**Dynamic prosthetic foot, right side, 26 cm**

**Who needs it and why**
- Leg amputees up to 150 kg who walk every day. They want a soft landing on the heel and a forefoot that springs back.
- Our customer is a large maker of modular leg prostheses. It reopens the price every year, so the cost must not hang on scarce skills or wasted material.

**Product**
- A passive foot, without power or electronics, that ends at the top in the standard four-sided pyramid.
- 6,000 a year. Factory cost aim: €85.

**Must fit**
- A 26 cm shoe with a 10 mm heel, and toe-post sandals.
- The leg's receiver: spherical seat of 25 mm radius; rim 40 mm across, 18 mm above the seat's centre; four M8 set screws.
- The receiver's pyramid: faces leaning out 15°, about 17 mm across at the top, which is 34 mm above the seat's centre.
- Alignment of 7° each way.
- The leg cover, which snaps onto two 4 mm pegs, 53 mm apart and about 7 mm high.

**Targets**
- Seat centre at most 75 mm above the heel's sole.
- Complete foot at most 650 g.
- Under a 1,950 N step, the back of the heel gives 15 to 30 mm and the toes 25 to 45 mm.

**Strength (ISO 10328, 150 kg level)**
- 2 million steps at 1,950 N on heel and forefoot.
- 2,900 N proof load without lasting damage.
- 5,300 N once without breaking.

**Environment**
- Sweat, rain and washing. No swimming.

**Our shop**
- We make orthopaedic parts: moulding, woodwork and metalwork.
- Mills and routers have three axes. Moulds open in two halves and are loaded by hand.

## Design

**What a step does to the foot**

Two load cases govern. At heel strike, 1,950 N pushes on the sole about 38 mm behind the leg's axis. At push-off the heel is up by about 20° and the ground pushes some 125 mm ahead of the axis. The force then leans back towards the ankle, so its lever at the foot's top face, 88.5 mm up, is 125·cos 20° − 88.5·sin 20° = 87 mm. That gives 170 N m per step and 253 N m at the 2,900 N proof load. Push-off sizes the metal; heel strike sizes the cushion.

**Where the spring comes from**

A hinged ankle with rubber bumpers is the first alternative. A bumper 25 mm behind the hinge carries 1,950 × 38 / 25 = 2,960 N. On a 30 mm bumper that is over 4 MPa, high for rubber over 2 million steps, and the hinge wears as well. A cushion under the whole heel, about 80 × 45 mm less its screw hole, sees about 0.65 MPa.

The second alternative is a flat carbon blade. Clamped 31 mm ahead of the axis and loaded at 125 mm, it carries 183 N m. At 60 mm wide and 400 MPa it must be about 7 mm thick, and then, with a modulus of 60 GPa, lifts the toes only about 12 mm where 25 are wanted. A longer, curved blade would give more, but its hand lay-up and curing would weigh heavily on €85.

So the foot has a stiff wooden keel, a soft wedge under its heel and an elastomer forefoot that bends over its nose. There is no bearing, motor or cable. The heel turns up to 15° about the wedge's thin end, 84 mm ahead of the back of the heel: 84·sin 15° = 22 mm of give. The forefoot bends up to 20°, which lifts the toes about 40 mm.

**A keel that one screw can pull on**

One M10 screw from the sole holds the adapter. At 30 N m it pulls 30 / (0.2 × 0.010) = 15 kN. Tipping the 62 mm plate about its end takes 170 N m / 31 mm = 5.5 kN of that.

Under a 28 mm washer, 15 kN presses the wood with 30 MPa. Spruce, pressed across its grain, would crush. Beech plywood with upright plies bears 45 to 55 MPa, but a whole keel of it is heavy. The keel is therefore a 25 mm plywood web between two spruce cheeks, glued on two beech dowels. At the adapter plate's front end, 31 mm ahead of the screw, the web is 58 mm high, and 183 N m bends it at about 13 MPa.

The underside rises rearward at 30°, which makes room for a wedge about 55 mm high at the back. Ahead of the wedge runs a flatter belly, which ends in a nose of 8 mm radius, 82 mm ahead of the screw. Three-axis routers cut all three layers.

**Holding the forefoot on**

At push-off the sole side is stretched. About the strap under the nose the moment is roughly 64 N m; over a 36 mm arm, up to where the elastomer presses on the keel's front, that is 1.8 kN. The glue line between elastomer and wood should not carry this alone. A 2 mm polyester strap is glued to the belly and runs on inside the elastomer to the ball. It is 49 mm wide at the nose, so it carries 37 N per mm, where it breaks at 120. Even if the full pull reached its three keying holes, 29 mm of width would remain, at 62 N per mm.

**Three soft pieces, three moulds**

The wedge is foam of 0.25 g/cm³ and about 1 MPa. The inner foot is a dense polyurethane elastomer of about 10 MPa, poured against keel, wedge and strap. The skin is foam of 0.4 g/cm³, about 5 mm thick at the sole, and closes everything but the top face and the screw's hole.

At 6,000 a year, poured two-part moulds pay, and moulding the inner foot and the skin in place saves gluing them. A spigot and two pins in those two moulds enter the keel's bore and sockets, so both locate on the features that later locate the adapter.

For sandals, the skin has an open gap of about 5 mm beside the big toe, with its root 52 mm behind the tip. The inner foot reaches into the big toe and stops at the knuckles of the small ones.

**The pyramid's neck**

The receiver fixes dome and pyramid; the hole inside is ours. The neck is narrowest 14 mm above the plate's underside, 13 mm across the flats. With an 8.5 mm hole its section modulus is about 305 mm³. The moment there is 161 N m per step, or 530 MPa, and 239 N m at proof, or 780 MPa. Unalloyed titanium would yield in the first step. Annealed Ti-6Al-4V yields at 830 and would bear both, but under 5,300 N the neck sees 437 N m, and annealed it would yield right through at about 350. It needs a yield of 830 × 437 / 350 = 1,036 MPa. The adapter's forging is therefore solution-treated and aged before it is machined, at the cost of a heat treatment, and reaches about 1,100.

The M10 thread stops at 12.5 mm, below the neck. A 10 mm hole through it would raise the step's stress to about 600 MPa, before counting the thread's notches. The core hole ends in a 4 mm radius for the same reason.

Steel for adapter and screw would add about 60 g to pieces that already add up to an estimated 599 g, and so pass 650 g. Turned from 62 mm bar, the adapter would start at 300 g and end near 60 g. At this price the waste decides for a forging, with dome and pyramid turned and the four faces milled on an angle plate.

**Pegs that do two jobs**

The leg cover needs two 4 mm pegs. Bought 20 mm grooved pins are pressed through the plate and stand 10 mm into sockets in the web. They set the pyramid square to the foot and take twist, which the single screw cannot do except by friction.

**Assembly and service**

1. Glue web, dowels and cheeks, then strap and wedge.
2. Mould the inner foot, set the washer in its seat, and mould the skin.
3. Press the pins into the adapter and bed it on the wood in epoxy. Coat the bare wood round it with the same epoxy.
4. Wet the screw with thread locker and tighten it through the 18 mm hole in the sole with an 8 mm key. Seal its tip through the pyramid's eye.
5. Glue the sponge plug into the hole in the sole, up against the screw's head.

The prosthetist touches only the receiver's set screws. A worn foot is replaced whole.

**Check against the brief**

- **Shoe and sandals:** met. The foot is about 260 mm long, and its heel stands 10 mm above the ball. Barefoot, the top face leans back 3.6°.
- **Seat centre:** met, 67 mm where 75 is allowed.
- **Mass:** not yet shown. The design figure is 569 g; the pieces add up to an estimated 599 g, only 8% under the 650 g allowed. The first feet must be weighed, and the skin's foam made lighter if they run over.
- **Alignment:** met for a tilt along either axis alone. At 7° the rim's edge is 18·cos 7° − 20·sin 7° = 15.4 mm above the seat's centre and the plate 14.9 mm, so 0.5 mm remains. Full tilt along both at once adds up to about 10°, where the rim touches the plate. We must ask the customer whether that is needed; if so, the plate must be cut back there.
- **Receiver and cover:** met. The dome's radius is 25 mm; the pyramid's faces lean out 15° and are about 17 mm across at the top, 34 mm above the seat's centre. The pegs are 52.8 mm apart and stand 6.8 mm above the plate.
- **Give:** to be tested. At full bend the back of the heel sinks 22 mm and the toes rise 40 mm; whether a 1,950 N step bends them that far, or further, rests on assumed foam and elastomer stiffness.
- **2 million steps:** to be tested. The neck has little fatigue margin, and a crack there drops the wearer. The aged alloy that the 5,300 N load calls for should widen it; the test must show this before anyone walks on the foot.
- **Proof load:** to be tested. The neck stays below yield by the sum above.
- **5,300 N:** to be tested, and in doubt. The aged neck yields right through at 350 × 1,100 / 830 = 464 N m. That is only 6% more than the 437 it sees, so the yield must first be measured on aged forgings. If it falls short, the hole through the neck must be narrowed, for no sum shows that the dome's seat in the receiver takes the rest. The strap sees 37 × 5,300 / 1,950 = 101 N per mm at the nose, and would see 168 at its holes under the full pull, where it breaks at 120. How much reaches them must be worked out; if it is too much, the holes must be made smaller.
- **Wet use:** to be tested. Left open, the hole in the sole would let water reach the washer and the keel's bore, and round the adapter plate the keel's top would be bare wood. A glued-in plug of closed-cell sponge rubber therefore fills the hole, and the bedding epoxy coats the wood. At full heel give the plug is squeezed by 26·sin 15° = 7 mm of its 30, so the test must show that its glue stays tight.
- **€85:** not costed; quotes and our own hours must be added up before release. The wooden keel, the forged adapter and moulding in place serve it.

One more point stays open: the washer bears straight on wood, which settles, and the preload may fall from 15 to about 11.5 kN. That covers the proof load's 253 / 31 = 8.2 kN, but 5,300 N takes 462 / 31 = 14.9 kN and would lift the plate. The loss must be measured and the lifted joint worked out; if it doesn't hold, the plate must be longer.

design.py (build123d, millimetres) builds the pieces and their assembly, and ends with product, the parts list, where each made piece names the folder of its shop programs. Its other words: bodies: what moves as one, the first standing still; joins: how the copies of a body hold; joints: a tree, each at 0 in the pose drawn; order: each copy with the way it comes from, and how far; show: about six seconds of the product at work; stands: false if it is held, hung or bolted down; mounted: what a wall, door or bench holds; flexes: a piece that bends as the hinge; part_of: the larger machine; in_place: wound, tied or threaded where it sits; carries: the load of its use; yearly: how many are made in a year; spec: the ratings, loads, sizes and flows of such a product.

FILE: design.py
import functools
import math

from build123d import *


# A jointless prosthetic foot, right side. The body's pieces are drawn as the foot stands on its heel block:
# the screw on the z axis, the top face level, the ball on z = 0, the toes toward -x, the inner side toward -y.
HEEL_HEIGHT = 10
SYSTEM_HEIGHT = 67  # heel sole to the centre of the dome
DOME_SINK = 11.5  # the dome's centre lies this far under the top face
TOP = HEEL_HEIGHT + SYSTEM_HEIGHT + DOME_SINK
STANCE, STANCE_DROP = 3.6, 7.3  # barefoot on a table it leans back by this angle, and comes down by this much at the screw

# The last. Each row is a four-sided section whose corners are rounded off, and the surface is faired through the rows.
# The sole is level across ball and heel.
# x; y of the inner and outer side; then at those two sides the z of the seam, the roof and the sole; fullness above and below the seam (1: an ellipse).
FOOT_ROWS = [
    (58, -30, 22, 42, 24, 102, 91, 14, 6, 2.2, 3.2),
    (38, -32, 24, 49, 23, 102, 114, 10.5, 8, 2.2, 3.5),
    (18, -34, 28, 86, 22, 102, 127, 8, 13, 2.2, 3.9),
    (-2, -34, 34, 83, 21, 103, 126, 11, 14, 2.1, 3.9),
    (-22, -34, 37, 72, 19, 103, 110, 14, 13, 1.8, 3.8),
    (-42, -32, 42, 53, 17, 98, 86, 16, 11, 1.5, 3.6),
    (-62, -30, 48, 42, 15, 90, 60, 13, 7, 1.4, 3.6),
    (-82, -29, 54, 32, 13, 81, 41, 7, 4, 1.6, 3.4),
    (-102, -29, 57, 26, 12, 65, 31, 0.5, 1, 1.8, 3.3),
    (-122, -30, 57, 17, 12, 43, 32, -1, 0, 2.2, 3.3),
    (-142, -30, 54, 16, 12, 40, 30, 3, 1, 2.8, 3.1),
    (-162, -27, 54, 16, 13, 35, 28, 8, 3, 3.2, 3),
    (-182, -26.5, 54, 16, 13, 32, 28, 10, 6, 3, 3),
    (-202, -21.5, 54, 15, 14, 31, 28, 9, 9, 3, 3),
]
# Swellings and hollows of the flanks: x, z, side, half length, half height, how far they stand out.
SWELLS = [
    (3, 78, -1, 22, 13, 6),  # inner ankle bone
    (2, 86, 1, 22, 16, 7),  # outer ankle bone
    (14, 55, -1, 20, 14, -1),  # hollow under the inner ankle
    (-16, 52, 1, 26, 16, -2),  # hollow ahead of the outer ankle
    (34, 80, -1, 19, 28, -5),  # inner hollow beside the heel tendon
    (32, 72, 1, 16, 26, 1),  # outer side of the heel tendon
    (-123, 19, -1, 19, 21, 5),  # ball
    (-164, 24, -1, 11, 18, -1),  # waist of the big toe
    (-180, 26, -1, 10, 9, 1.5),  # its knuckle
]
# Toes. tip: x of the end; round: length of its rounding; full: fullness above and below the seam; lanes: how many lengthwise lines shape it;
# knuckles: x, half length and height of the swellings and dips of its top;
# nail, a soft oval bedded in the toe: x, y, z of its middle; length and width; droop, roll and splay in degrees; radius of its vault; width of the fold at its root;
# rows: x, y of the inner and outer side (None: the foot's flank), z of the top and the underside.
TOES = [
    dict(tip=-202, round=13, full=(2.8, 1.1), lanes=50, knuckles=[(-178, 7, 0.5), (-148, 8, 1.5)], nail=(-192.5, -10.5, 28.3, 18, 20, 11, 7, -8, 24, 3.5),
         rows=[(-130, None, -11, 37, 4), (-142, None, -10, 36, 5), (-154, None, -7, 35, 7), (-166, None, -4.5, 31.5, 8.5), (-178, None, -1, 31.5, 8), (-190, None, 0, 30, 7.5), (-202, None, 0, 31, 13)]),
    dict(tip=-196.5, round=8, full=(1.6, 1.2), lanes=36, knuckles=[(-164, 5, 0.7), (-171, 3, -0.8), (-176, 3, 0.6)], nail=(-191, 12.5, 20.4, 10, 11, 27, 0, -5, 13, 2),
         rows=[(-130, -6, 15, 34, 2), (-142, -5, 15, 33.5, 4), (-154, -1, 16, 33.5, 6), (-166, 2, 18, 33, 7), (-178, 4, 20, 27.5, 8), (-190, 4, 22, 21.5, 8), (-202, 4, 22, 18, 10)]),
    dict(tip=-192, round=8, full=(1.6, 1.2), lanes=18, knuckles=[(-168, 5, 0.8), (-157, 5, -0.6)], nail=(-187, 26.5, 18.1, 9, 9, 23, 0, -8, 11, 2),
         rows=[(-130, 9, 29, 35, 2), (-142, 10, 29, 35, 3), (-154, 12, 30, 34, 5), (-166, 15, 32, 28.5, 6), (-178, 18, 34, 22.5, 7), (-190, 20, 35, 18, 8), (-202, 20, 35, 16, 9)]),
    dict(tip=-181, round=8, full=(1.6, 1.2), lanes=19, knuckles=[(-134, 9, 1.4)], nail=(-176, 39, 17.4, 9, 8, 23, 0, -8, 10, 2),
         rows=[(-118, 23, 44, 36, 1), (-130, 24, 44, 34, 2), (-142, 25, 44, 32, 4), (-154, 27, 44, 26.5, 5), (-166, 30, 45, 21.5, 6), (-178, 32, 46, 17.5, 8), (-190, 32, 46, 15, 9)]),
    dict(tip=-164.5, round=7, full=(1.6, 1.3), lanes=23, knuckles=[(-154, 4, 0.5)], nail=(-160, 48, 18.6, 7, 7, 23, 0, -4, 8, 1.8),
         rows=[(-106, 38, None, 30, 1), (-118, 38, None, 30, 1), (-130, 38, None, 28, 2), (-142, 39, None, 25, 4), (-154, 40, None, 21, 6), (-166, 41, None, 18, 8), (-178, 43, None, 16, 10)]),
]
NAIL_FULL, NAIL_EDGE, NAIL_ALONG = 2.3, 0.6, 0.7  # how full a nail's oval is (2: an ellipse); the rounding of its free edge; its vault lengthwise, as a share of that across
# heel_round: length of the heel's rounding; heel_lean: slope of its back; land, flash: height and width of the trimmed line where the mould parts;
# cleft: x of the sandal gap's root; spring: how far the seam turns up round the big toe; steps: how many sections shape the forefoot.
FOOT = dict(rows=FOOT_ROWS, toes=TOES, swells=SWELLS, heel_round=30, heel_lean=0.185, land=0.3, flash=0.3, cleft=-150, spring=4.5, steps=64)

# The body under the skin, in the same terms. It leaves 5 of skin (3 behind the heel, more at the toes), reaches into the big toe and ends at the small toes' knuckles
INNER_ROWS = [
    (55, -27, 18, 41, 29, 95, 90, 19, 11, 1.9, 3.3),
    (35, -27, 20, 54, 27, 98, 106, 14, 14, 1.9, 3.8),
    (15, -28, 24, 69, 24, 106, 111, 13, 18, 1.9, 4),
    (-5, -29, 29, 73, 23, 101, 117, 17, 18, 1.6, 4),
    (-25, -29, 32, 65, 21, 101, 106, 20, 18, 1.2, 3.9),
    (-45, -27, 38, 52, 18, 91, 74, 20, 16, 1.4, 3.8),
    (-65, -25, 44, 40, 16, 80, 51, 17, 12, 1.6, 3.8),
    (-85, -24, 49, 30, 14, 73, 34, 11, 9, 1.8, 3.6),
    (-105, -25, 52, 23, 12, 55, 25, 5, 6, 1.9, 3.4),
    (-125, -30, 51, 16, 12, 37, 25, 5, 4, 2.1, 3.3),
    (-145, -26, 46, 16, 13, 32, 23, 9, 8, 2.5, 3.1),
    (-165, -22, 40, 18, 14, 30, 22, 12, 8, 2.8, 3),
    (-185, -21, 42, 19, 15, 27, 22, 15, 12, 3, 3),
    (-205, -18, 42, 21, 16, 25, 22, 16, 15, 3, 3),
]
INNER_SWELLS = [(3, 80, -1, 22, 14, 6), (2, 86, 1, 22, 16, 7), (34, 80, -1, 19, 28, -4)]
INNER_TOES = [
    dict(tip=-192, round=7, full=(1.5, 1.5), lanes=16, knuckles=[], nail=None,
         rows=[(-106, None, -13, 44, 6), (-130, None, -14, 33, 8), (-154, None, -13, 29, 13), (-178, None, -6, 25, 13), (-202, None, -6, 23, 15)]),
    dict(tip=-160, round=13, full=(1.8, 1.8), lanes=22, knuckles=[], nail=None,
         rows=[(-110, -5, None, 32, 5), (-130, -3, None, 25, 7), (-150, 2, None, 20.5, 11), (-170, 7, None, 20, 11)]),
]
INNER = dict(rows=INNER_ROWS, toes=INNER_TOES, swells=INNER_SWELLS, heel_round=28, heel_lean=0.25, land=1, flash=0, cleft=-137, spring=0, steps=22)

HEEL_BULGE_Z = 31  # the back of the heel leans forward about this height
FOREFOOT_X = -90  # from here on the sections follow the toes
TOE_ROOT_LENGTH, TOE_ROOT_SKEW, TOE_ROOT_LEAD = 26, 0.7, 3  # the toes grow out of the instep along a slanted line, which starts this far behind the sandal gap
CLEFT_LIP = (6, 16)  # how far back the sandal gap's root is rounded, above and below
CLEFT_HOLLOW, CLEFT_HOLLOW_SIZE = (0.2, 0.55), (14, 6.5)  # the foot thins toward it by these shares, above and below; half length and half width of those hollows
SPRING_LENGTH = 15  # the part of the big toe's seam that turns up
GROOVE_SHARPNESS = 5  # the higher, the less the grooves between the toes are filled
FLANK_CROWD, SEAM_CROWD, TOE_CROWD = 0.15, 0.3, 0.7  # how the surface's points gather at the flanks, at the seam and over the nails

# The three polyurethanes: g/cm3 as moulded, and modulus in MPa
POLYURETHANES = {
    "Skin": dict(density=0.4, modulus=3),  # integral-skin foam, 45 Shore A
    "Inner foot": dict(density=1.1, modulus=10),  # dense, springy elastomer, 75 Shore A
    "Heel wedge": dict(density=0.25, modulus=1),  # soft cushion foam
}

# The wooden keel: a hard web that takes the screw's pull, between two light cheeks.
WEB = 25
INNER_SPAN, WEB_SPAN, OUTER_SPAN = (-60, -WEB / 2), (-WEB / 2, WEB / 2), (WEB / 2, 60)  # the y between which each layer lies
KEEL_UNDER, KEEL_SLOPE = 46, 30  # the underside crosses the screw's axis at this height and rises rearward
BELLY_X, BELLY_SLOPE = -26, 10  # ahead of the heel wedge the underside is flatter: the strap is glued to it, and the inner foot laps under both
NOSE_X, NOSE_R, NOSE_SLOPE = -82, 8, 68  # the round nose that the forefoot bends over
BROW_Z = 56  # from here up the keel's front is upright, so that the inner foot ends in no feather edge
BORE_D, SEAT_D, SEAT_Z = 10.5, 29, TOP - 31  # the screw's bore and the washer's seat
SOCKET_D, SOCKET_DEPTH = 4.1, 11  # two sockets in the web clock the keel in its moulds, and then the adapter on the keel
DOWEL_D, DOWEL_L, DOWEL_HOLE, DOWEL_ROOM = 6, 46, 6.1, 0.5  # beech dowels through web and cheeks
DOWELS = [(-40, 48), (-14, 70)]  # x, z
ACCESS_D = 18  # the skin lines the hole in the sole down to this size
PLUG_L = 30  # a soft sponge plug keeps water out of that hole, from just inside the sole up to the screw's head; the heel's give squeezes it by 7

# The sole strap, drawn flat from the belly's rear edge. It runs on through the inner foot to the ball and takes the pull along the sole
STRAP_T, STRAP_CORNER = 2, 6
STRAP_REAR, STRAP_FRONT = (-3, -17, 25), (-104, -13, 42)  # x; y of the inner and outer edge
STRAP_HOLE_D, STRAP_HOLES = 8, [(-88, y) for y in (-2, 13, 28)]  # the inner foot keys through these

# The adapter, drawn from the middle of its underside. Dome and pyramid mate with the four-screw pyramid receiver of modular legs,
# whose rim stands 18 over the dome's centre and clears the plate through 7 degrees of tilt each way.
ADAPTER_ALLOY = "Ti-6Al-4V, grade 5, solution-treated and aged"  # billets are certified: unalloyed titanium yields at the neck and the plate's root, and an annealed neck yields right through under 5,300 N
PLATE_T, PLATE_ROOT, PLATE_W = 3, 3.5, 36  # the plate thickens from its ends to the dome, where the forefoot's load bends it most
PLATE_R, PLATE_END, PLATE_FLAT = 31, 26, 16  # radius and width of the ends; length of the straight sides
PLATE_CORNER, PLATE_BLEND, PLATE_EDGE = 2, 10, 1  # radii of the four corners, of the bends in the sides, and of the rim
PLATE_DRAFT = 7
DOME_R, DOME_BLEND = 25, 1.5
DOME_FOOT_R = math.sqrt(DOME_R**2 - (PLATE_ROOT + DOME_SINK) ** 2)
PYRAMID_TOP, CROWN_DROP, CROWN_EDGE, CROWN_FLAT_R = 34 - DOME_SINK, 1.2, 2, 4
CROWN_R, ROOT_R, NECK_BLEND = 10.2, 7.6, 2.5  # the turned blank, which is left at the pyramid's corners
FACE_ANGLE, FACE_FOOT, FACE_FOOT_Z, FACE_BLEND = 15, 6, 24 - DOME_SINK, 2.3  # the four faces lean out from their foot
EYE_D, LEAD_IN = 6, 0.5  # the hole in the crown, through which the screw's tip is sealed
THREAD_DEPTH = 12.5  # M10; the screw enters 10, and the thread ends under the pyramid's neck
TAP_DRILL, TAP_DRILL_DEPTH, CORE_END_R = 8.5, 15, 4  # the core hole ends round, so that no notch lies under the set screws
PIN_D, PIN_L, PIN_CHAMFER = 4, 20, 0.4  # ISO 8742 grooved pins, which the leg cover's plate snaps onto
PIN_SINK = 10  # their lower ends stand in the keel's sockets, against twist
PIN_PRESS, PIN_GROOVES = 0.08, 6  # the grooves raise their middle, which grips in a drilled hole; drawn as a plain band
PIN_X, PIN_Y = 25, 8.5
PINS = [(-PIN_X, PIN_Y), (PIN_X, -PIN_Y)]

SCREW_D, SCREW_PITCH, SCREW_L = 10, 1.5, 45  # ISO 4762 M10, tightened to 30 N m
SCREW_HEAD_D, SCREW_HEAD_H, KEY, KEY_DEPTH = 16, 10, 8, 5
WASHER_D, WASHER_T = 28, 4  # DIN 6340, hardened; it presses the web with 30 MPa, where beech plywood bears 55
SCREW_Z = SEAT_Z - WASHER_T
LOCKER_TOP, LOCKER_CAP = PYRAMID_TOP - 1.5, 0.8  # the crown of the thread locker's drop in the pyramid's eye, and its height

# The soft pieces bend about these lines across the foot, by so many degrees
ROLL_AT, ROLL_RANGE = (-112, 0, 25), (-5, 20)  # the foot rolls over its ball
FORE_AT, FORE_RANGE = (-84, 0, 20), (-5, 20)  # the forefoot bends up about the strap, at the keel's nose: 41 at the toes
HEEL_AT, HEEL_RANGE = (BELLY_X, 0, 24), (0, 15)  # the wedge is squeezed: 22 at the back of the heel
WEARER_KG, PROOF_NEWTONS = 150, 2900  # the rated wearer, and the proof load on heel and ball for that weight
HEEL_POINT, BALL_POINT = (38, 0, HEEL_HEIGHT), (ROLL_AT[0], 0, 0.5)  # where the ground pushes on the sole at heel strike and at rollover

ON_FLOOR = (Align.CENTER, Align.CENTER, Align.MIN)
HANGING = (Align.CENTER, Align.CENTER, Align.MAX)


def mix(a, b, t):
    return a + (b - a) * t


def ease(t):
    """A smooth step from 0 to 1."""
    t = min(max(t, 0), 1)
    return t * t * (3 - 2 * t)


def crowded(t, within):
    """From 0 to 1, but with even steps of t crowding toward 0 within this share of the way."""
    return t * t * (1 + within) / (t + within)


def arch(rise, full):
    """The height of a rounded section, from 0 at its edge (rise 0) to 1 at its crown (rise 1)."""
    rise = min(max(rise, 0), 1)
    return math.sqrt(full * rise / (full * rise + 1 - rise))


def faired(rows, x):
    """The sizes at x, on fair curves (cubic B-splines) along evenly spaced rows."""
    v = (x - rows[0][0]) / (rows[1][0] - rows[0][0])
    k = min(max(math.floor(v), 0), len(rows) - 2)
    t = min(max(v - k, 0), 1)
    w = [(1 - t) ** 3 / 6, (3 * t**3 - 6 * t * t + 4) / 6, (-3 * t**3 + 3 * t * t + 3 * t + 1) / 6, t**3 / 6]
    if k == 0:
        w = [0, w[1] + 2 * w[0], w[2] - w[0], w[3]]
    if k == len(rows) - 2:
        w = [w[0], w[1] - w[3], w[2] + 2 * w[3], 0]
    near = [rows[min(max(k + i, 0), len(rows) - 1)][1:] for i in (-1, 0, 1, 2)]
    return [None if a is None else a * w[0] + b * w[1] + c * w[2] + d * w[3] for a, b, c, d in zip(*near)]


def station(form, x, across):
    """The body at x, at a share of its width from the inner side: x, y, the seam's z, the heights above and below it, and the share of the row's width."""
    y0, y1, seam0, seam1, roof0, roof1, sole0, sole1, full_up, full_down = faired(form["rows"], x)
    heel = 1 - (max(x - form["rows"][0][0] + form["heel_round"], 0) / form["heel_round"]) ** 2
    share, rise = 0.5 + (across - 0.5) * math.sqrt(heel), 4 * across * (1 - across)
    seam = mix(seam0, seam1, share)
    above = (mix(roof0, roof1, share) - seam) * arch(rise, full_up)
    below = (seam - mix(sole0, sole1, share)) * arch(rise, full_down) * arch(heel, full_down)
    return x, mix(y0, y1, share), seam, above, below, share


def toe_sizes(form, toe, x):
    """One toe at x: the y of its middle, its half width, and the z of its top and its underside."""
    *sides, top, under = faired(toe["rows"], x)
    y0, y1 = (flank if side is None else side for side, flank in zip(sides, faired(form["rows"], x)))
    return (y0 + y1) / 2, (y1 - y0) / 2, top + sum(high * math.exp(-(((x - at) / long) ** 2)) for at, long, high in toe["knuckles"]), under


def toe_end(toe, x):
    """What the toe's round end leaves of its section at x, from 1 to 0 at the tip."""
    return 1 - max(1 + (toe["tip"] - x) / toe["round"], 0) ** 2


def fork(form, inner, outer):
    """The x at which two neighbouring toes part."""
    def edge(toe, side):
        middle, half = toe_sizes(form, toe, x)[:2]
        return middle + side * half * math.sqrt(toe_end(toe, x))

    x = max(inner["tip"], outer["tip"])
    while x < form["cleft"] and edge(inner, 1) < edge(outer, -1):
        x += 0.1
    return min(x, form["cleft"])


def sandal_gap(form, x):
    """The gap beside the big toe at x: the y of its middle, and its half width."""
    (big, big_half, *_), (second, second_half, *_) = (toe_sizes(form, toe, x) for toe in form["toes"][:2])
    return (big + big_half + second - second_half) / 2, (second - second_half - big - big_half) / 2


def toe_lanes(form, toe, neighbours):
    """Lines in plan that start on the instep, run along one toe and end on the seam round it."""
    def border(side, x):
        middle, half = toe_sizes(form, toe, x)[:2]
        other, other_half = toe_sizes(form, neighbours[side], x)[:2] if neighbours[side] else (middle, -half)
        return middle + side * min(half, (side * (other - middle) + half - other_half) / 2)

    root, count, steps, gap = toe["tip"] + toe["round"], toe["lanes"], form["steps"], sandal_gap(form, form["cleft"])[1]
    free = {side: fork(form, *(toe, other)[::side]) if other else root for side, other in neighbours.items()}
    reach = {side: math.pi / 2 + (x - root) / (2 * toe["round"]) if x > root else math.acos((root - x) / toe["round"]) for side, x in free.items()}
    first, last = (0.5 if other else 0 for other in neighbours.values())
    for j in range(count):
        place = (j + first) / (count - 1 + first + last)
        turn = mix(-reach[-1], reach[1], place)
        side = 1 if turn > 0 else -1
        if abs(turn) <= math.pi / 2:
            end_x, across, closed = root - toe["round"] * math.cos(turn), math.sin(turn), 0
        else:
            past = (abs(turn) - math.pi / 2) / (reach[side] - math.pi / 2)
            end_x, across = mix(root, free[side], math.sin(past * math.pi / 2) ** 1.4), side
            closed = side * gap * (1 - math.sqrt(1 - min(max(1 + (end_x - form["cleft"]) / gap, 0), 1) ** 2))
        # Lanes crowd toward a flank, where the skin is steep, and their points crowd toward the seam.
        flank = place if not first else 1 - place if not last else 1
        share = crowded(flank, FLANK_CROWD) if not first else 1 - crowded(flank, FLANK_CROWD) if not last else place
        middle, half = toe_sizes(form, toe, end_x)[:2]
        aside, length = middle + across * half - mix(border(-1, end_x), border(1, end_x), share), FOREFOOT_X - end_x
        lane = []
        for k in range(steps, -1, -1):
            u = k / steps
            left = length * mix(mix(crowded(u, SEAM_CROWD), u, (1 - flank) ** 8 / 2), u**8, TOE_CROWD)
            x = end_x + left
            lane.append((x, mix(border(-1, x), border(1, x), share) + closed + aside * math.exp(-left / toe["round"]) * (1 - left / length)))
        yield lane


def with_nail(nail, x, y, z):
    """The height z of a toe's top at x, y, lowered to the bed of its nail."""
    at_x, at_y, at_z, length, width, droop, roll, splay, vault, fold = nail
    way, far = math.atan2(y - at_y, x - at_x) - math.radians(splay), math.hypot(x - at_x, y - at_y)
    along, across = far * math.cos(way), far * math.sin(way)
    rim = (abs(2 * math.cos(way) / length) ** NAIL_FULL + abs(2 * math.sin(way) / width) ** NAIL_FULL) ** (-1 / NAIL_FULL)
    plate = at_z + along * math.tan(math.radians(droop)) + across * math.tan(math.radians(roll)) - (across**2 + NAIL_ALONG * along**2) / (2 * vault)
    sunk = (z - plate + math.hypot(z - plate, NAIL_EDGE)) / 2
    return z - sunk * ease(1 - (far - rim) / fold)


def forefoot(form, x, y):
    """The body at x, y, where it runs out into the toes, in the terms of station()."""
    y0, y1 = faired(form["rows"], x)[:2]
    _, _, seam, *body, share = station(form, x, (y - y0) / (y1 - y0))
    middle, gap = sandal_gap(form, x)
    seam += form["spring"] * max(1 + (form["toes"][0]["tip"] - x) / SPRING_LENGTH, 0) ** 2 * ease((middle - y) / gap + 0.5)
    toes = []
    for toe in form["toes"]:
        at, half, top, under = toe_sizes(form, toe, x)
        above, below = (high * arch(toe_end(toe, x) - ((y - at) / half) ** 2, full) for high, full in zip((top - seam, seam - under), toe["full"]))
        toes.append((max(with_nail(toe["nail"], x, y, seam + above) - seam, 0) if toe["nail"] else above, below))
    toes = [sum(high**GROOVE_SHARPNESS for high in half) ** (1 / GROOVE_SHARPNESS) for half in zip(*toes)]
    long, wide = CLEFT_HOLLOW_SIZE
    near = math.exp(-(((x - form["cleft"]) / long) ** 2) - ((y - middle) / wide) ** 2)
    from_gap = math.hypot(max(x - form["cleft"] + gap, 0), y - middle) - gap
    body = [high * (1 - hollow * near) * arch(1 - max(1 - from_gap / lip, 0) ** 3, 1) for high, hollow, lip in zip(body, CLEFT_HOLLOW, CLEFT_LIP)]
    grown = ease((form["cleft"] + TOE_ROOT_LEAD + TOE_ROOT_SKEW * max(y, 0) - x) / TOE_ROOT_LENGTH)
    above, below = (math.sqrt(mix(a * a, b * b, grown)) for a, b in zip(body, toes))
    return x, y, seam, above, below, share


def sculpted(form, x, y, z, share):
    """A point of the body with the swellings and the heel's lean on it."""
    for at_x, at_z, side, long, high, proud in form["swells"]:
        y += side * proud * (share if side > 0 else 1 - share) ** 2 * math.exp(-(((x - at_x) / long) ** 2) - ((z - at_z) / high) ** 2)
    return Vector(x - form["heel_lean"] * ease(x / form["rows"][0][0]) * (z - HEEL_BULGE_Z), y, z)


def sections(form):
    """The points of the upper and the lower half of each section, from the heel to the line round the toes."""
    beside = [None, *form["toes"], None]
    toes = [[forefoot(form, *point) for point in lane] for i, toe in enumerate(form["toes"]) for lane in toe_lanes(form, toe, {-1: beside[i], 1: beside[i + 2]})]
    for lane in toes:
        lane[-1] = (*lane[-1][:3], 0, 0, lane[-1][5])
    heel, radius, last = form["rows"][0][0], form["heel_round"], len(toes) - 1
    xs = [heel - radius * (1 - math.cos(mix(0.03, math.pi / 2, k / 10))) for k in range(10)] + [mix(heel - radius, FOREFOOT_X, k / 22) for k in range(22)]
    lanes = [[station(form, x, mix(lane[0][5], (1 - math.cos(math.pi * i / last)) / 2, ease((x - FOREFOOT_X) / 60))) for x in xs] + lane for i, lane in enumerate(toes)]
    upper = [[sculpted(form, x, y, seam + above + form["land"], share) for x, y, seam, above, _, share in row] for row in zip(*lanes)]
    lower = [[sculpted(form, x, y, seam - below, share) for x, y, seam, _, below, share in row] for row in zip(*lanes)]
    # The flash stands out from the rim of the lower half.
    rim = [(j, 0) for j in range(len(lower) - 1)] + [(-1, i) for i in range(last + 1)] + [(j, last) for j in range(len(lower) - 2, -1, -1)]
    line = [lower[j][i] for j, i in rim]
    for (j, i), before, after in zip(rim[1:], line, line[2:]):
        lower[j][i] += Vector(before.Y - after.Y, after.X - before.X, 0).normalized() * form["flash"]
    return upper, lower


def fair_edge(points):
    return Edge.make_bspline(points, [0] * 3 + list(range(len(points) - 2)) + [len(points) - 3] * 3, 3)


def lofted(form):
    """The solid through the sections, cut level at the top face."""
    upper, lower = sections(form)
    wires = [Wire([fair_edge(a), Edge.make_line(a[-1], b[-1]), fair_edge(b[::-1]), Edge.make_line(b[0], a[0])]) for a, b in zip(upper, lower)]
    ends = [Face(wires[0]), Face.make_surface_from_curves(fair_edge(upper[-1]), fair_edge(lower[-1]))]
    with BuildPart() as part:
        add(Solid(Shell([*Shell.make_loft(wires).faces(), *ends])))
        with Locations((0, 0, TOP)):
            Box(200, 200, 60, align=ON_FLOOR, mode=Mode.SUBTRACT)
    return part.part


@functools.cache
def outer_form():
    return lofted(FOOT)


@functools.cache
def inner_form():
    return lofted(INNER)


def under_keel(x):
    """The point of the keel's underside at x, in side view."""
    return x, KEEL_UNDER + x * math.tan(math.radians(KEEL_SLOPE))


def on_belly(x):
    """The point of the keel's belly at x, in side view."""
    return x, under_keel(BELLY_X)[1] + (x - BELLY_X) * math.tan(math.radians(BELLY_SLOPE))


STRAP_PLACE = Pos(BELLY_X, 0, on_belly(BELLY_X)[1]) * Rot(0, -BELLY_SLOPE, 0) * Pos(0, 0, -STRAP_T)


def keel_room():
    """The keel in side view, drawn out across the foot."""
    centre = Vector(on_belly(NOSE_X + NOSE_R)) + Vector(0, NOSE_R / math.cos(math.radians(BELLY_SLOPE)))
    low, high = centre + Vector(0, -NOSE_R).rotate(Axis.Z, BELLY_SLOPE), centre + Vector(0, NOSE_R).rotate(Axis.Z, NOSE_SLOPE)
    brow = Vector(high.X + (BROW_Z - high.Y) / math.tan(math.radians(NOSE_SLOPE)), BROW_Z)
    with BuildPart() as part:
        with BuildSketch(Plane.XZ):
            with BuildLine():
                Polyline(high, brow, (brow.X, 2 * TOP), (80, 2 * TOP), under_keel(80), under_keel(BELLY_X), low)
                ThreePointArc(low, (NOSE_X, centre.Y), high)
            make_face()
        extrude(amount=70, both=True)
    return part.part


def wedge_room():
    """All that lies under the keel behind its belly."""
    with BuildPart() as part:
        with BuildSketch(Plane.XZ):
            Polygon((BELLY_X, 0), (80, 0), under_keel(80), under_keel(BELLY_X), align=None)
        extrude(amount=70, both=True)
    return part.part


def keel_blank(y0, y1):
    """One layer of the keel, before its holes."""
    with BuildPart() as part:
        add(inner_form())
        add(keel_room(), mode=Mode.INTERSECT)
        with Locations((0, (y0 + y1) / 2, 0)):
            Box(200, y1 - y0, TOP + 1, align=ON_FLOOR, mode=Mode.INTERSECT)
    return part.part


def keel_layer(y0, y1):
    with BuildPart() as part:
        add(keel_blank(y0, y1))
        Cylinder(BORE_D / 2, TOP + 1, align=ON_FLOOR, mode=Mode.SUBTRACT)
        Cylinder(SEAT_D / 2, SEAT_Z, align=ON_FLOOR, mode=Mode.SUBTRACT)
        with BuildSketch(Plane.XZ), Locations(*DOWELS):
            Circle(DOWEL_HOLE / 2)
        extrude(amount=DOWEL_L / 2 + DOWEL_ROOM, both=True, mode=Mode.SUBTRACT)
    return part.part


def make_keel_web():
    with BuildPart() as part:
        add(keel_layer(*WEB_SPAN))
        with Locations((0, 0, TOP)):
            CounterSinkHole(BORE_D / 2, BORE_D / 2 + LEAD_IN, counter_sink_angle=90)
            with Locations(*PINS):
                CounterSinkHole(SOCKET_D / 2, SOCKET_D / 2 + LEAD_IN, SOCKET_DEPTH, counter_sink_angle=90)
    return part.part


def make_inner_cheek():
    return keel_layer(*INNER_SPAN)


def make_outer_cheek():
    return keel_layer(*OUTER_SPAN)


def make_dowel():
    with BuildPart() as part:
        Cylinder(DOWEL_D / 2, DOWEL_L)
        chamfer(part.edges().filter_by(GeomType.CIRCLE), 0.5)
    return part.part


def strap_corners():
    (rear, rear_in, rear_out), (front, front_in, front_out) = STRAP_REAR, STRAP_FRONT
    return [(front, front_in), (rear, rear_in), (rear, rear_out), (front, front_out)]


def make_sole_strap():
    with BuildPart() as part:
        with BuildSketch() as blank:
            Polygon(*strap_corners(), align=None)
            fillet(blank.vertices(), STRAP_CORNER)
            with Locations(*STRAP_HOLES):
                Circle(STRAP_HOLE_D / 2, mode=Mode.SUBTRACT)
        extrude(amount=STRAP_T)
    return part.part


def make_heel_wedge():
    with BuildPart() as part:
        add(inner_form())
        add(wedge_room(), mode=Mode.INTERSECT)
        Cylinder(SEAT_D / 2, TOP, align=ON_FLOOR, mode=Mode.SUBTRACT)
    return part.part


def make_inner_foot():
    with BuildPart() as part:
        add(inner_form())
        add(wedge_room(), mode=Mode.SUBTRACT)
        add(keel_room(), mode=Mode.SUBTRACT)
        add(STRAP_PLACE * make_sole_strap(), mode=Mode.SUBTRACT)
    return part.part


def skin_insert():
    """What stands in the skin's mould: keel, wedge and inner foot, with the washer on its seat."""
    with BuildPart() as part:
        add(inner_form())
        Cylinder(SEAT_D / 2, SCREW_Z, align=ON_FLOOR, mode=Mode.SUBTRACT)
    return part.part


def make_skin():
    with BuildPart() as part:
        add(outer_form())
        add(skin_insert(), mode=Mode.SUBTRACT)
        Cylinder(ACCESS_D / 2, SEAT_Z, align=ON_FLOOR, mode=Mode.SUBTRACT)
    return part.part


def plate_outline():
    end_x = math.sqrt(PLATE_R**2 - (PLATE_END / 2) ** 2)
    with BuildSketch() as outline:
        with BuildLine():
            Polyline((end_x, PLATE_END / 2), (PLATE_FLAT / 2, PLATE_W / 2), (-PLATE_FLAT / 2, PLATE_W / 2), (-end_x, PLATE_END / 2))
            mirror(about=Plane.XZ)
            for side in (1, -1):
                ThreePointArc((side * end_x, PLATE_END / 2), (side * PLATE_R, 0), (side * end_x, -PLATE_END / 2))
        make_face()
        fillet([v for v in outline.vertices() if abs(v.X) > PLATE_FLAT], PLATE_CORNER)
        fillet([v for v in outline.vertices() if abs(v.X) < PLATE_FLAT], PLATE_BLEND)
    return outline.sketch


def on_plate(r):
    return r, mix(PLATE_ROOT, PLATE_T, (r - DOME_FOOT_R) / (PLATE_R - DOME_FOOT_R))


def on_dome(r):
    return r, math.sqrt(DOME_R**2 - r**2) - DOME_SINK


def turned_profile():
    """Half the section of the plate, the dome and the pyramid's blank, as r and z."""
    with BuildSketch() as profile:
        with BuildLine():
            Polyline(on_dome(ROOT_R), (CROWN_R, PYRAMID_TOP - CROWN_DROP), (CROWN_FLAT_R, PYRAMID_TOP), (0, PYRAMID_TOP), (0, 0), (PLATE_R + 1, 0), on_plate(PLATE_R + 1), on_dome(DOME_FOOT_R))
            RadiusArc(on_dome(DOME_FOOT_R), on_dome(ROOT_R), -DOME_R)
        make_face()
        for r, blend in ((CROWN_R, CROWN_EDGE), (ROOT_R, NECK_BLEND), (DOME_FOOT_R, DOME_BLEND)):
            fillet([v for v in profile.vertices() if math.isclose(v.X, r)], blend)
    return profile.sketch


def between_flanks():
    """The room over the plate: its drafted flanks cut the dome's sides."""
    with BuildPart() as part:
        extrude(plate_outline(), amount=3 * PLATE_T, taper=PLATE_DRAFT)
        Cylinder(PLATE_W / 2 - 2, 2 * PYRAMID_TOP, align=ON_FLOOR)
    return part.part


def adapter_body(profile):
    """A half section, revolved and cut to the plate's outline."""
    with BuildPart() as part:
        with BuildSketch(Plane.XZ):
            add(profile)
        revolve(axis=Axis.Z)
        add(between_flanks(), mode=Mode.INTERSECT)
        front = part.edges().filter_by_position(Axis.Z, PLATE_T - 1, PLATE_ROOT).sort_by(Axis.X)[0]
        fillet(front, PLATE_EDGE)  # it runs on all round the rim
    return part.part


def core_hole():
    """Half the section of the tapped hole above the thread, with the round end that runs into the eye, as r and z."""
    with BuildSketch() as section:
        with Locations((0, THREAD_DEPTH)):
            Rectangle(TAP_DRILL / 2, TAP_DRILL_DEPTH + CORE_END_R - THREAD_DEPTH, align=Align.MIN)
        fillet(section.vertices().group_by(Axis.Y)[-1].sort_by(Axis.X)[-1], CORE_END_R)
    return section.sketch


def make_adapter():
    with BuildPart() as part:
        add(adapter_body(turned_profile()))
        for turn in range(0, 360, 90):
            with BuildSketch(Plane.XZ.rotated((0, 0, turn))), Locations(Location((FACE_FOOT, FACE_FOOT_Z), -FACE_ANGLE)):
                RectangleRounded(15, 15, FACE_BLEND, align=Align.MIN)
            extrude(amount=15, both=True, mode=Mode.SUBTRACT)
        with Locations((0, 0, PYRAMID_TOP)):
            CounterSinkHole(EYE_D / 2, EYE_D / 2 + LEAD_IN, counter_sink_angle=90)
        with BuildSketch(Plane.XZ):
            Polygon((0, 0), (SCREW_D / 2 + LEAD_IN, 0), (SCREW_D / 2, LEAD_IN), (SCREW_D / 2, THREAD_DEPTH), (0, THREAD_DEPTH), align=None)
            add(core_hole())
        revolve(axis=Axis.Z, mode=Mode.SUBTRACT)
        with Locations(*[Location((x, y, 0), (180, 0, 0)) for x, y in PINS]):
            CounterSinkHole(PIN_D / 2, PIN_D / 2 + PIN_CHAMFER, PLATE_ROOT, counter_sink_angle=90)
    return part.part


def make_pin():
    with BuildPart() as part:
        Cylinder(PIN_D / 2, PIN_L, align=ON_FLOOR)
        chamfer(part.edges().filter_by(GeomType.CIRCLE), PIN_CHAMFER)
        with Locations((0, 0, PIN_L / 2)):
            Cylinder((PIN_D + PIN_PRESS) / 2, PIN_GROOVES)
    return part.part


def make_washer():
    with BuildPart() as part:
        Cylinder(WASHER_D / 2, WASHER_T, align=ON_FLOOR)
        Hole(BORE_D / 2)
    return part.part


def make_screw():
    with BuildPart() as part:
        Cylinder(SCREW_HEAD_D / 2, SCREW_HEAD_H, align=ON_FLOOR)
        chamfer(part.edges().sort_by(Axis.Z)[-1], 1)
        Cylinder(SCREW_D / 2, SCREW_L, align=HANGING)
        with BuildSketch(Plane.XY.offset(SCREW_HEAD_H)):
            RegularPolygon(KEY / 2, 6, major_radius=False)
        extrude(amount=-KEY_DEPTH, mode=Mode.SUBTRACT)
    return part.part


def make_sole_plug():
    with BuildPart() as part:
        Cylinder(ACCESS_D / 2, PLUG_L, align=HANGING)
    return part.part


def make_thread_locker():
    """The cured drop on the screw's tip, in the adapter's coordinates."""
    tip = SCREW_Z + SCREW_L - TOP
    with BuildPart() as part:
        with BuildSketch(Plane.XZ):
            with BuildLine():
                rim = (EYE_D / 2, LOCKER_TOP - LOCKER_CAP)
                Polyline((0, LOCKER_TOP), (0, tip), (SCREW_D / 2, tip), (SCREW_D / 2, THREAD_DEPTH), (EYE_D / 2, THREAD_DEPTH), rim)
                TangentArc((0, LOCKER_TOP), rim, tangent=(1, 0))
            make_face()
            add(core_hole())
        revolve(axis=Axis.Z)
    return part.part


POSE = Pos(0, 0, -STANCE_DROP) * Rot(0, STANCE, 0)


def posed(point):
    return [round(v, 2) for v in (POSE * Pos(point)).position]


UP = [math.sin(math.radians(STANCE)), 0, math.cos(math.radians(STANCE))]
DOWN = [-v for v in UP]

if __name__ == "__main__":
    pin, dowel = make_pin(), make_dowel()
    assembly = Compound(children=[
        POSE * make_skin(),  # Skin-1
        POSE * make_inner_foot(),  # Inner foot-1
        POSE * make_heel_wedge(),  # Heel wedge-1
        POSE * make_keel_web(),  # Keel web-1
        POSE * make_inner_cheek(),  # Inner cheek-1
        POSE * make_outer_cheek(),  # Outer cheek-1
        *[POSE * Pos(x, 0, z) * Rot(90, 0, 0) * dowel for x, z in DOWELS],  # Dowel
        POSE * STRAP_PLACE * make_sole_strap(),  # Sole strap-1
        POSE * Pos(0, 0, TOP) * make_adapter(),  # Adapter-1
        *[POSE * Pos(x, y, TOP - PIN_SINK) * pin for x, y in PINS],  # Cover pin
        POSE * Pos(0, 0, SCREW_Z) * make_washer(),  # Washer-1
        POSE * Pos(0, 0, SCREW_Z) * Rot(180, 0, 0) * make_screw(),  # Foot screw-1
        POSE * Pos(0, 0, TOP) * make_thread_locker(),  # Thread locker-1
        POSE * Pos(0, 0, SCREW_Z - SCREW_HEAD_H) * make_sole_plug(),  # Sole plug-1
    ])

KEEL = ["Keel web-1", "Inner cheek-1", "Outer cheek-1"]

product = {
    "name": "Dynamic prosthetic foot with pyramid adapter, 26 cm, right",
    "yearly": 6000,
    "pieces": {
        # Each mould is charged to its piece's density in POLYURETHANES.
        "Skin": {"folder": "skin", "material": "foam", "finish": "#d6a070 plastic", **POLYURETHANES["Skin"]},
        "Inner foot": {"folder": "inner_foot", "material": "rubber", "finish": "#c9b98a plastic", **POLYURETHANES["Inner foot"]},  # polyurethane elastomer
        "Heel wedge": {"folder": "heel_wedge", "material": "foam", "finish": "#eeeadc plastic", **POLYURETHANES["Heel wedge"]},
        "Sole strap": {"folder": "sole_strap", "material": "fabric", "finish": "#e6e2d4 fabric"},  # stiff two-ply polyester belting, which stretches 1% at 12 N a mm of width and breaks at 120
        "Keel web": {"folder": "keel_web", "material": "plywood", "finish": "beech"},  # beech plywood, plies upright
        "Inner cheek": {"folder": "inner_cheek", "material": "spruce", "finish": "spruce"},
        "Outer cheek": {"folder": "outer_cheek", "material": "spruce", "finish": "spruce"},
        "Dowel": {"bought": "beech dowel 6 x 46", "material": "beech", "finish": "beech"},
        "Adapter": {"folder": "adapter", "material": "titanium grade 2", "alloy": ADAPTER_ALLOY, "finish": "#4c4846 titanium"},
        "Cover pin": {"bought": "ISO 8742 grooved pin 4 x 20", "material": "stainless steel 303", "finish": "#4c4846 stainless steel"},
        "Foot screw": {"bought": "ISO4762 M10x45", "material": "titanium grade 5 (Ti-6Al-4V)", "finish": "titanium"},  # it yields at 830 MPa, and sees 330 as it is tightened
        "Washer": {"bought": "DIN 6340 M10 washer, hardened, zinc plated", "material": "steel C45", "finish": "zinc steel"},
        "Thread locker": {"bought": "two-part thread-locking resin, blue", "material": "resin", "finish": "#1c4f8f plastic"},
        "Sole plug": {"bought": "closed-cell chloroprene sponge cord 18 mm, cut to 30 mm", "material": "foam", "finish": "#2c2a28 plastic"},
    },
    "bodies": {
        "skin": ["Skin-1"],
        "keel": [*KEEL, "Dowel-1", "Dowel-2", "Sole strap-1", "Adapter-1", "Cover pin-1", "Cover pin-2", "Washer-1", "Foot screw-1", "Thread locker-1", "Sole plug-1"],  # the skin's heel, and the plug in it, follow the keel
        "forefoot": ["Inner foot-1"],
        "heel": ["Heel wedge-1"],
    },
    "joins": [
        ["Inner cheek-1", "Keel web-1", "glue"], ["Outer cheek-1", "Keel web-1", "glue"],
        *[[copy, layer, "glue"] for copy in ("Dowel-1", "Dowel-2", "Sole strap-1", "Heel wedge-1") for layer in KEEL],
        # The inner foot bonds to the wedge too, and the skin to both
        *[[copy, layer, "overmould"] for copy in ("Inner foot-1", "Skin-1") for layer in KEEL],
        ["Inner foot-1", "Sole strap-1", "overmould"],
        ["Cover pin-1", "Adapter-1", "press"], ["Cover pin-2", "Adapter-1", "press"],
        # Epoxy beds the plate and seals the wood under and round it; the pins take the twist
        *[["Adapter-1", layer, "glue"] for layer in KEEL],
        ["Thread locker-1", "Adapter-1", "glue"], ["Thread locker-1", "Foot screw-1", "glue"],
        ["Sole plug-1", "Skin-1", "glue"], ["Sole plug-1", "Foot screw-1", "glue"],
    ],
    # The foot has no hinge: its soft pieces bend. Rollover and forefoot are one bend, taken once for the skin and once for the inner foot
    "joints": [
        {"name": "rollover", "type": "hinge", "on": "skin", "moves": "keel", "at": posed(ROLL_AT), "axis": [0, -1, 0], "range": list(ROLL_RANGE), "flexes": "Skin-1"},
        {"name": "forefoot", "type": "hinge", "on": "keel", "moves": "forefoot", "at": posed(FORE_AT), "axis": [0, 1, 0], "range": list(FORE_RANGE), "flexes": "Inner foot-1"},
        {"name": "heel strike", "type": "hinge", "on": "keel", "moves": "heel", "at": posed(HEEL_AT), "axis": [0, -1, 0], "range": list(HEEL_RANGE), "flexes": "Heel wedge-1"},
    ],
    "order": [
        {"put": ["Keel web-1"]},
        {"put": ["Dowel-1", "Dowel-2"], "from": [0, 1, 0], "travel": 40},
        {"put": ["Inner cheek-1"], "from": [0, -1, 0], "travel": 30},
        {"put": ["Outer cheek-1"], "from": [0, 1, 0], "travel": 30},
        {"put": ["Sole strap-1"], "from": DOWN, "travel": 30},
        {"put": ["Heel wedge-1"], "from": DOWN, "travel": 70},
        {"put": ["Inner foot-1"], "from": [-1, 0, 0], "travel": 60},  # not slid on, but moulded against keel and wedge and round the strap in its mould
        {"put": ["Washer-1"], "from": DOWN, "travel": 60},
        {"put": ["Skin-1"], "from": DOWN, "travel": 100},  # not slid on, but foamed round the rest in its mould
        {"group": "adapter", "steps": [{"put": ["Adapter-1"]}, {"put": ["Cover pin-1", "Cover pin-2"], "from": UP, "travel": 25}]},
        {"put": ["@adapter"], "from": UP, "travel": 30},
        {"put": ["Foot screw-1"], "from": DOWN, "travel": 110},
        {"put": ["Thread locker-1"], "in_place": "poured"},  # the thread is wetted with it before the screw goes in; only the drop poured on the tip afterwards is drawn
        {"put": ["Sole plug-1"], "from": DOWN, "travel": 60},
    ],
    "show": [
        {"move": {"heel strike": 8, "rollover": -3, "forefoot": -2}, "seconds": 1.2},
        {"move": {"heel strike": 0, "rollover": 0, "forefoot": 0}, "seconds": 1.2},
        {"move": {"rollover": 14, "forefoot": 7}, "seconds": 2.2},
        {"move": {"rollover": 0, "forefoot": 0}, "seconds": 1.4},
    ],
    # The leg holds the adapter, and the ground pushes up on the sole.
    "carries": [{"on": ["Skin-1"], "newtons": round(WEARER_KG * 9.81), "way": UP}],
    "stands": False, "mounted": ["Adapter-1"], "part_of": "modular leg prosthesis",
    "spec": {
        "size": [260, None, None], "grams": 569,
        "loads": [{"on": "Skin-1", "newtons": PROOF_NEWTONS, "way": UP, "at": posed(point)} for point in (HEEL_POINT, BALL_POINT)],
    },
}
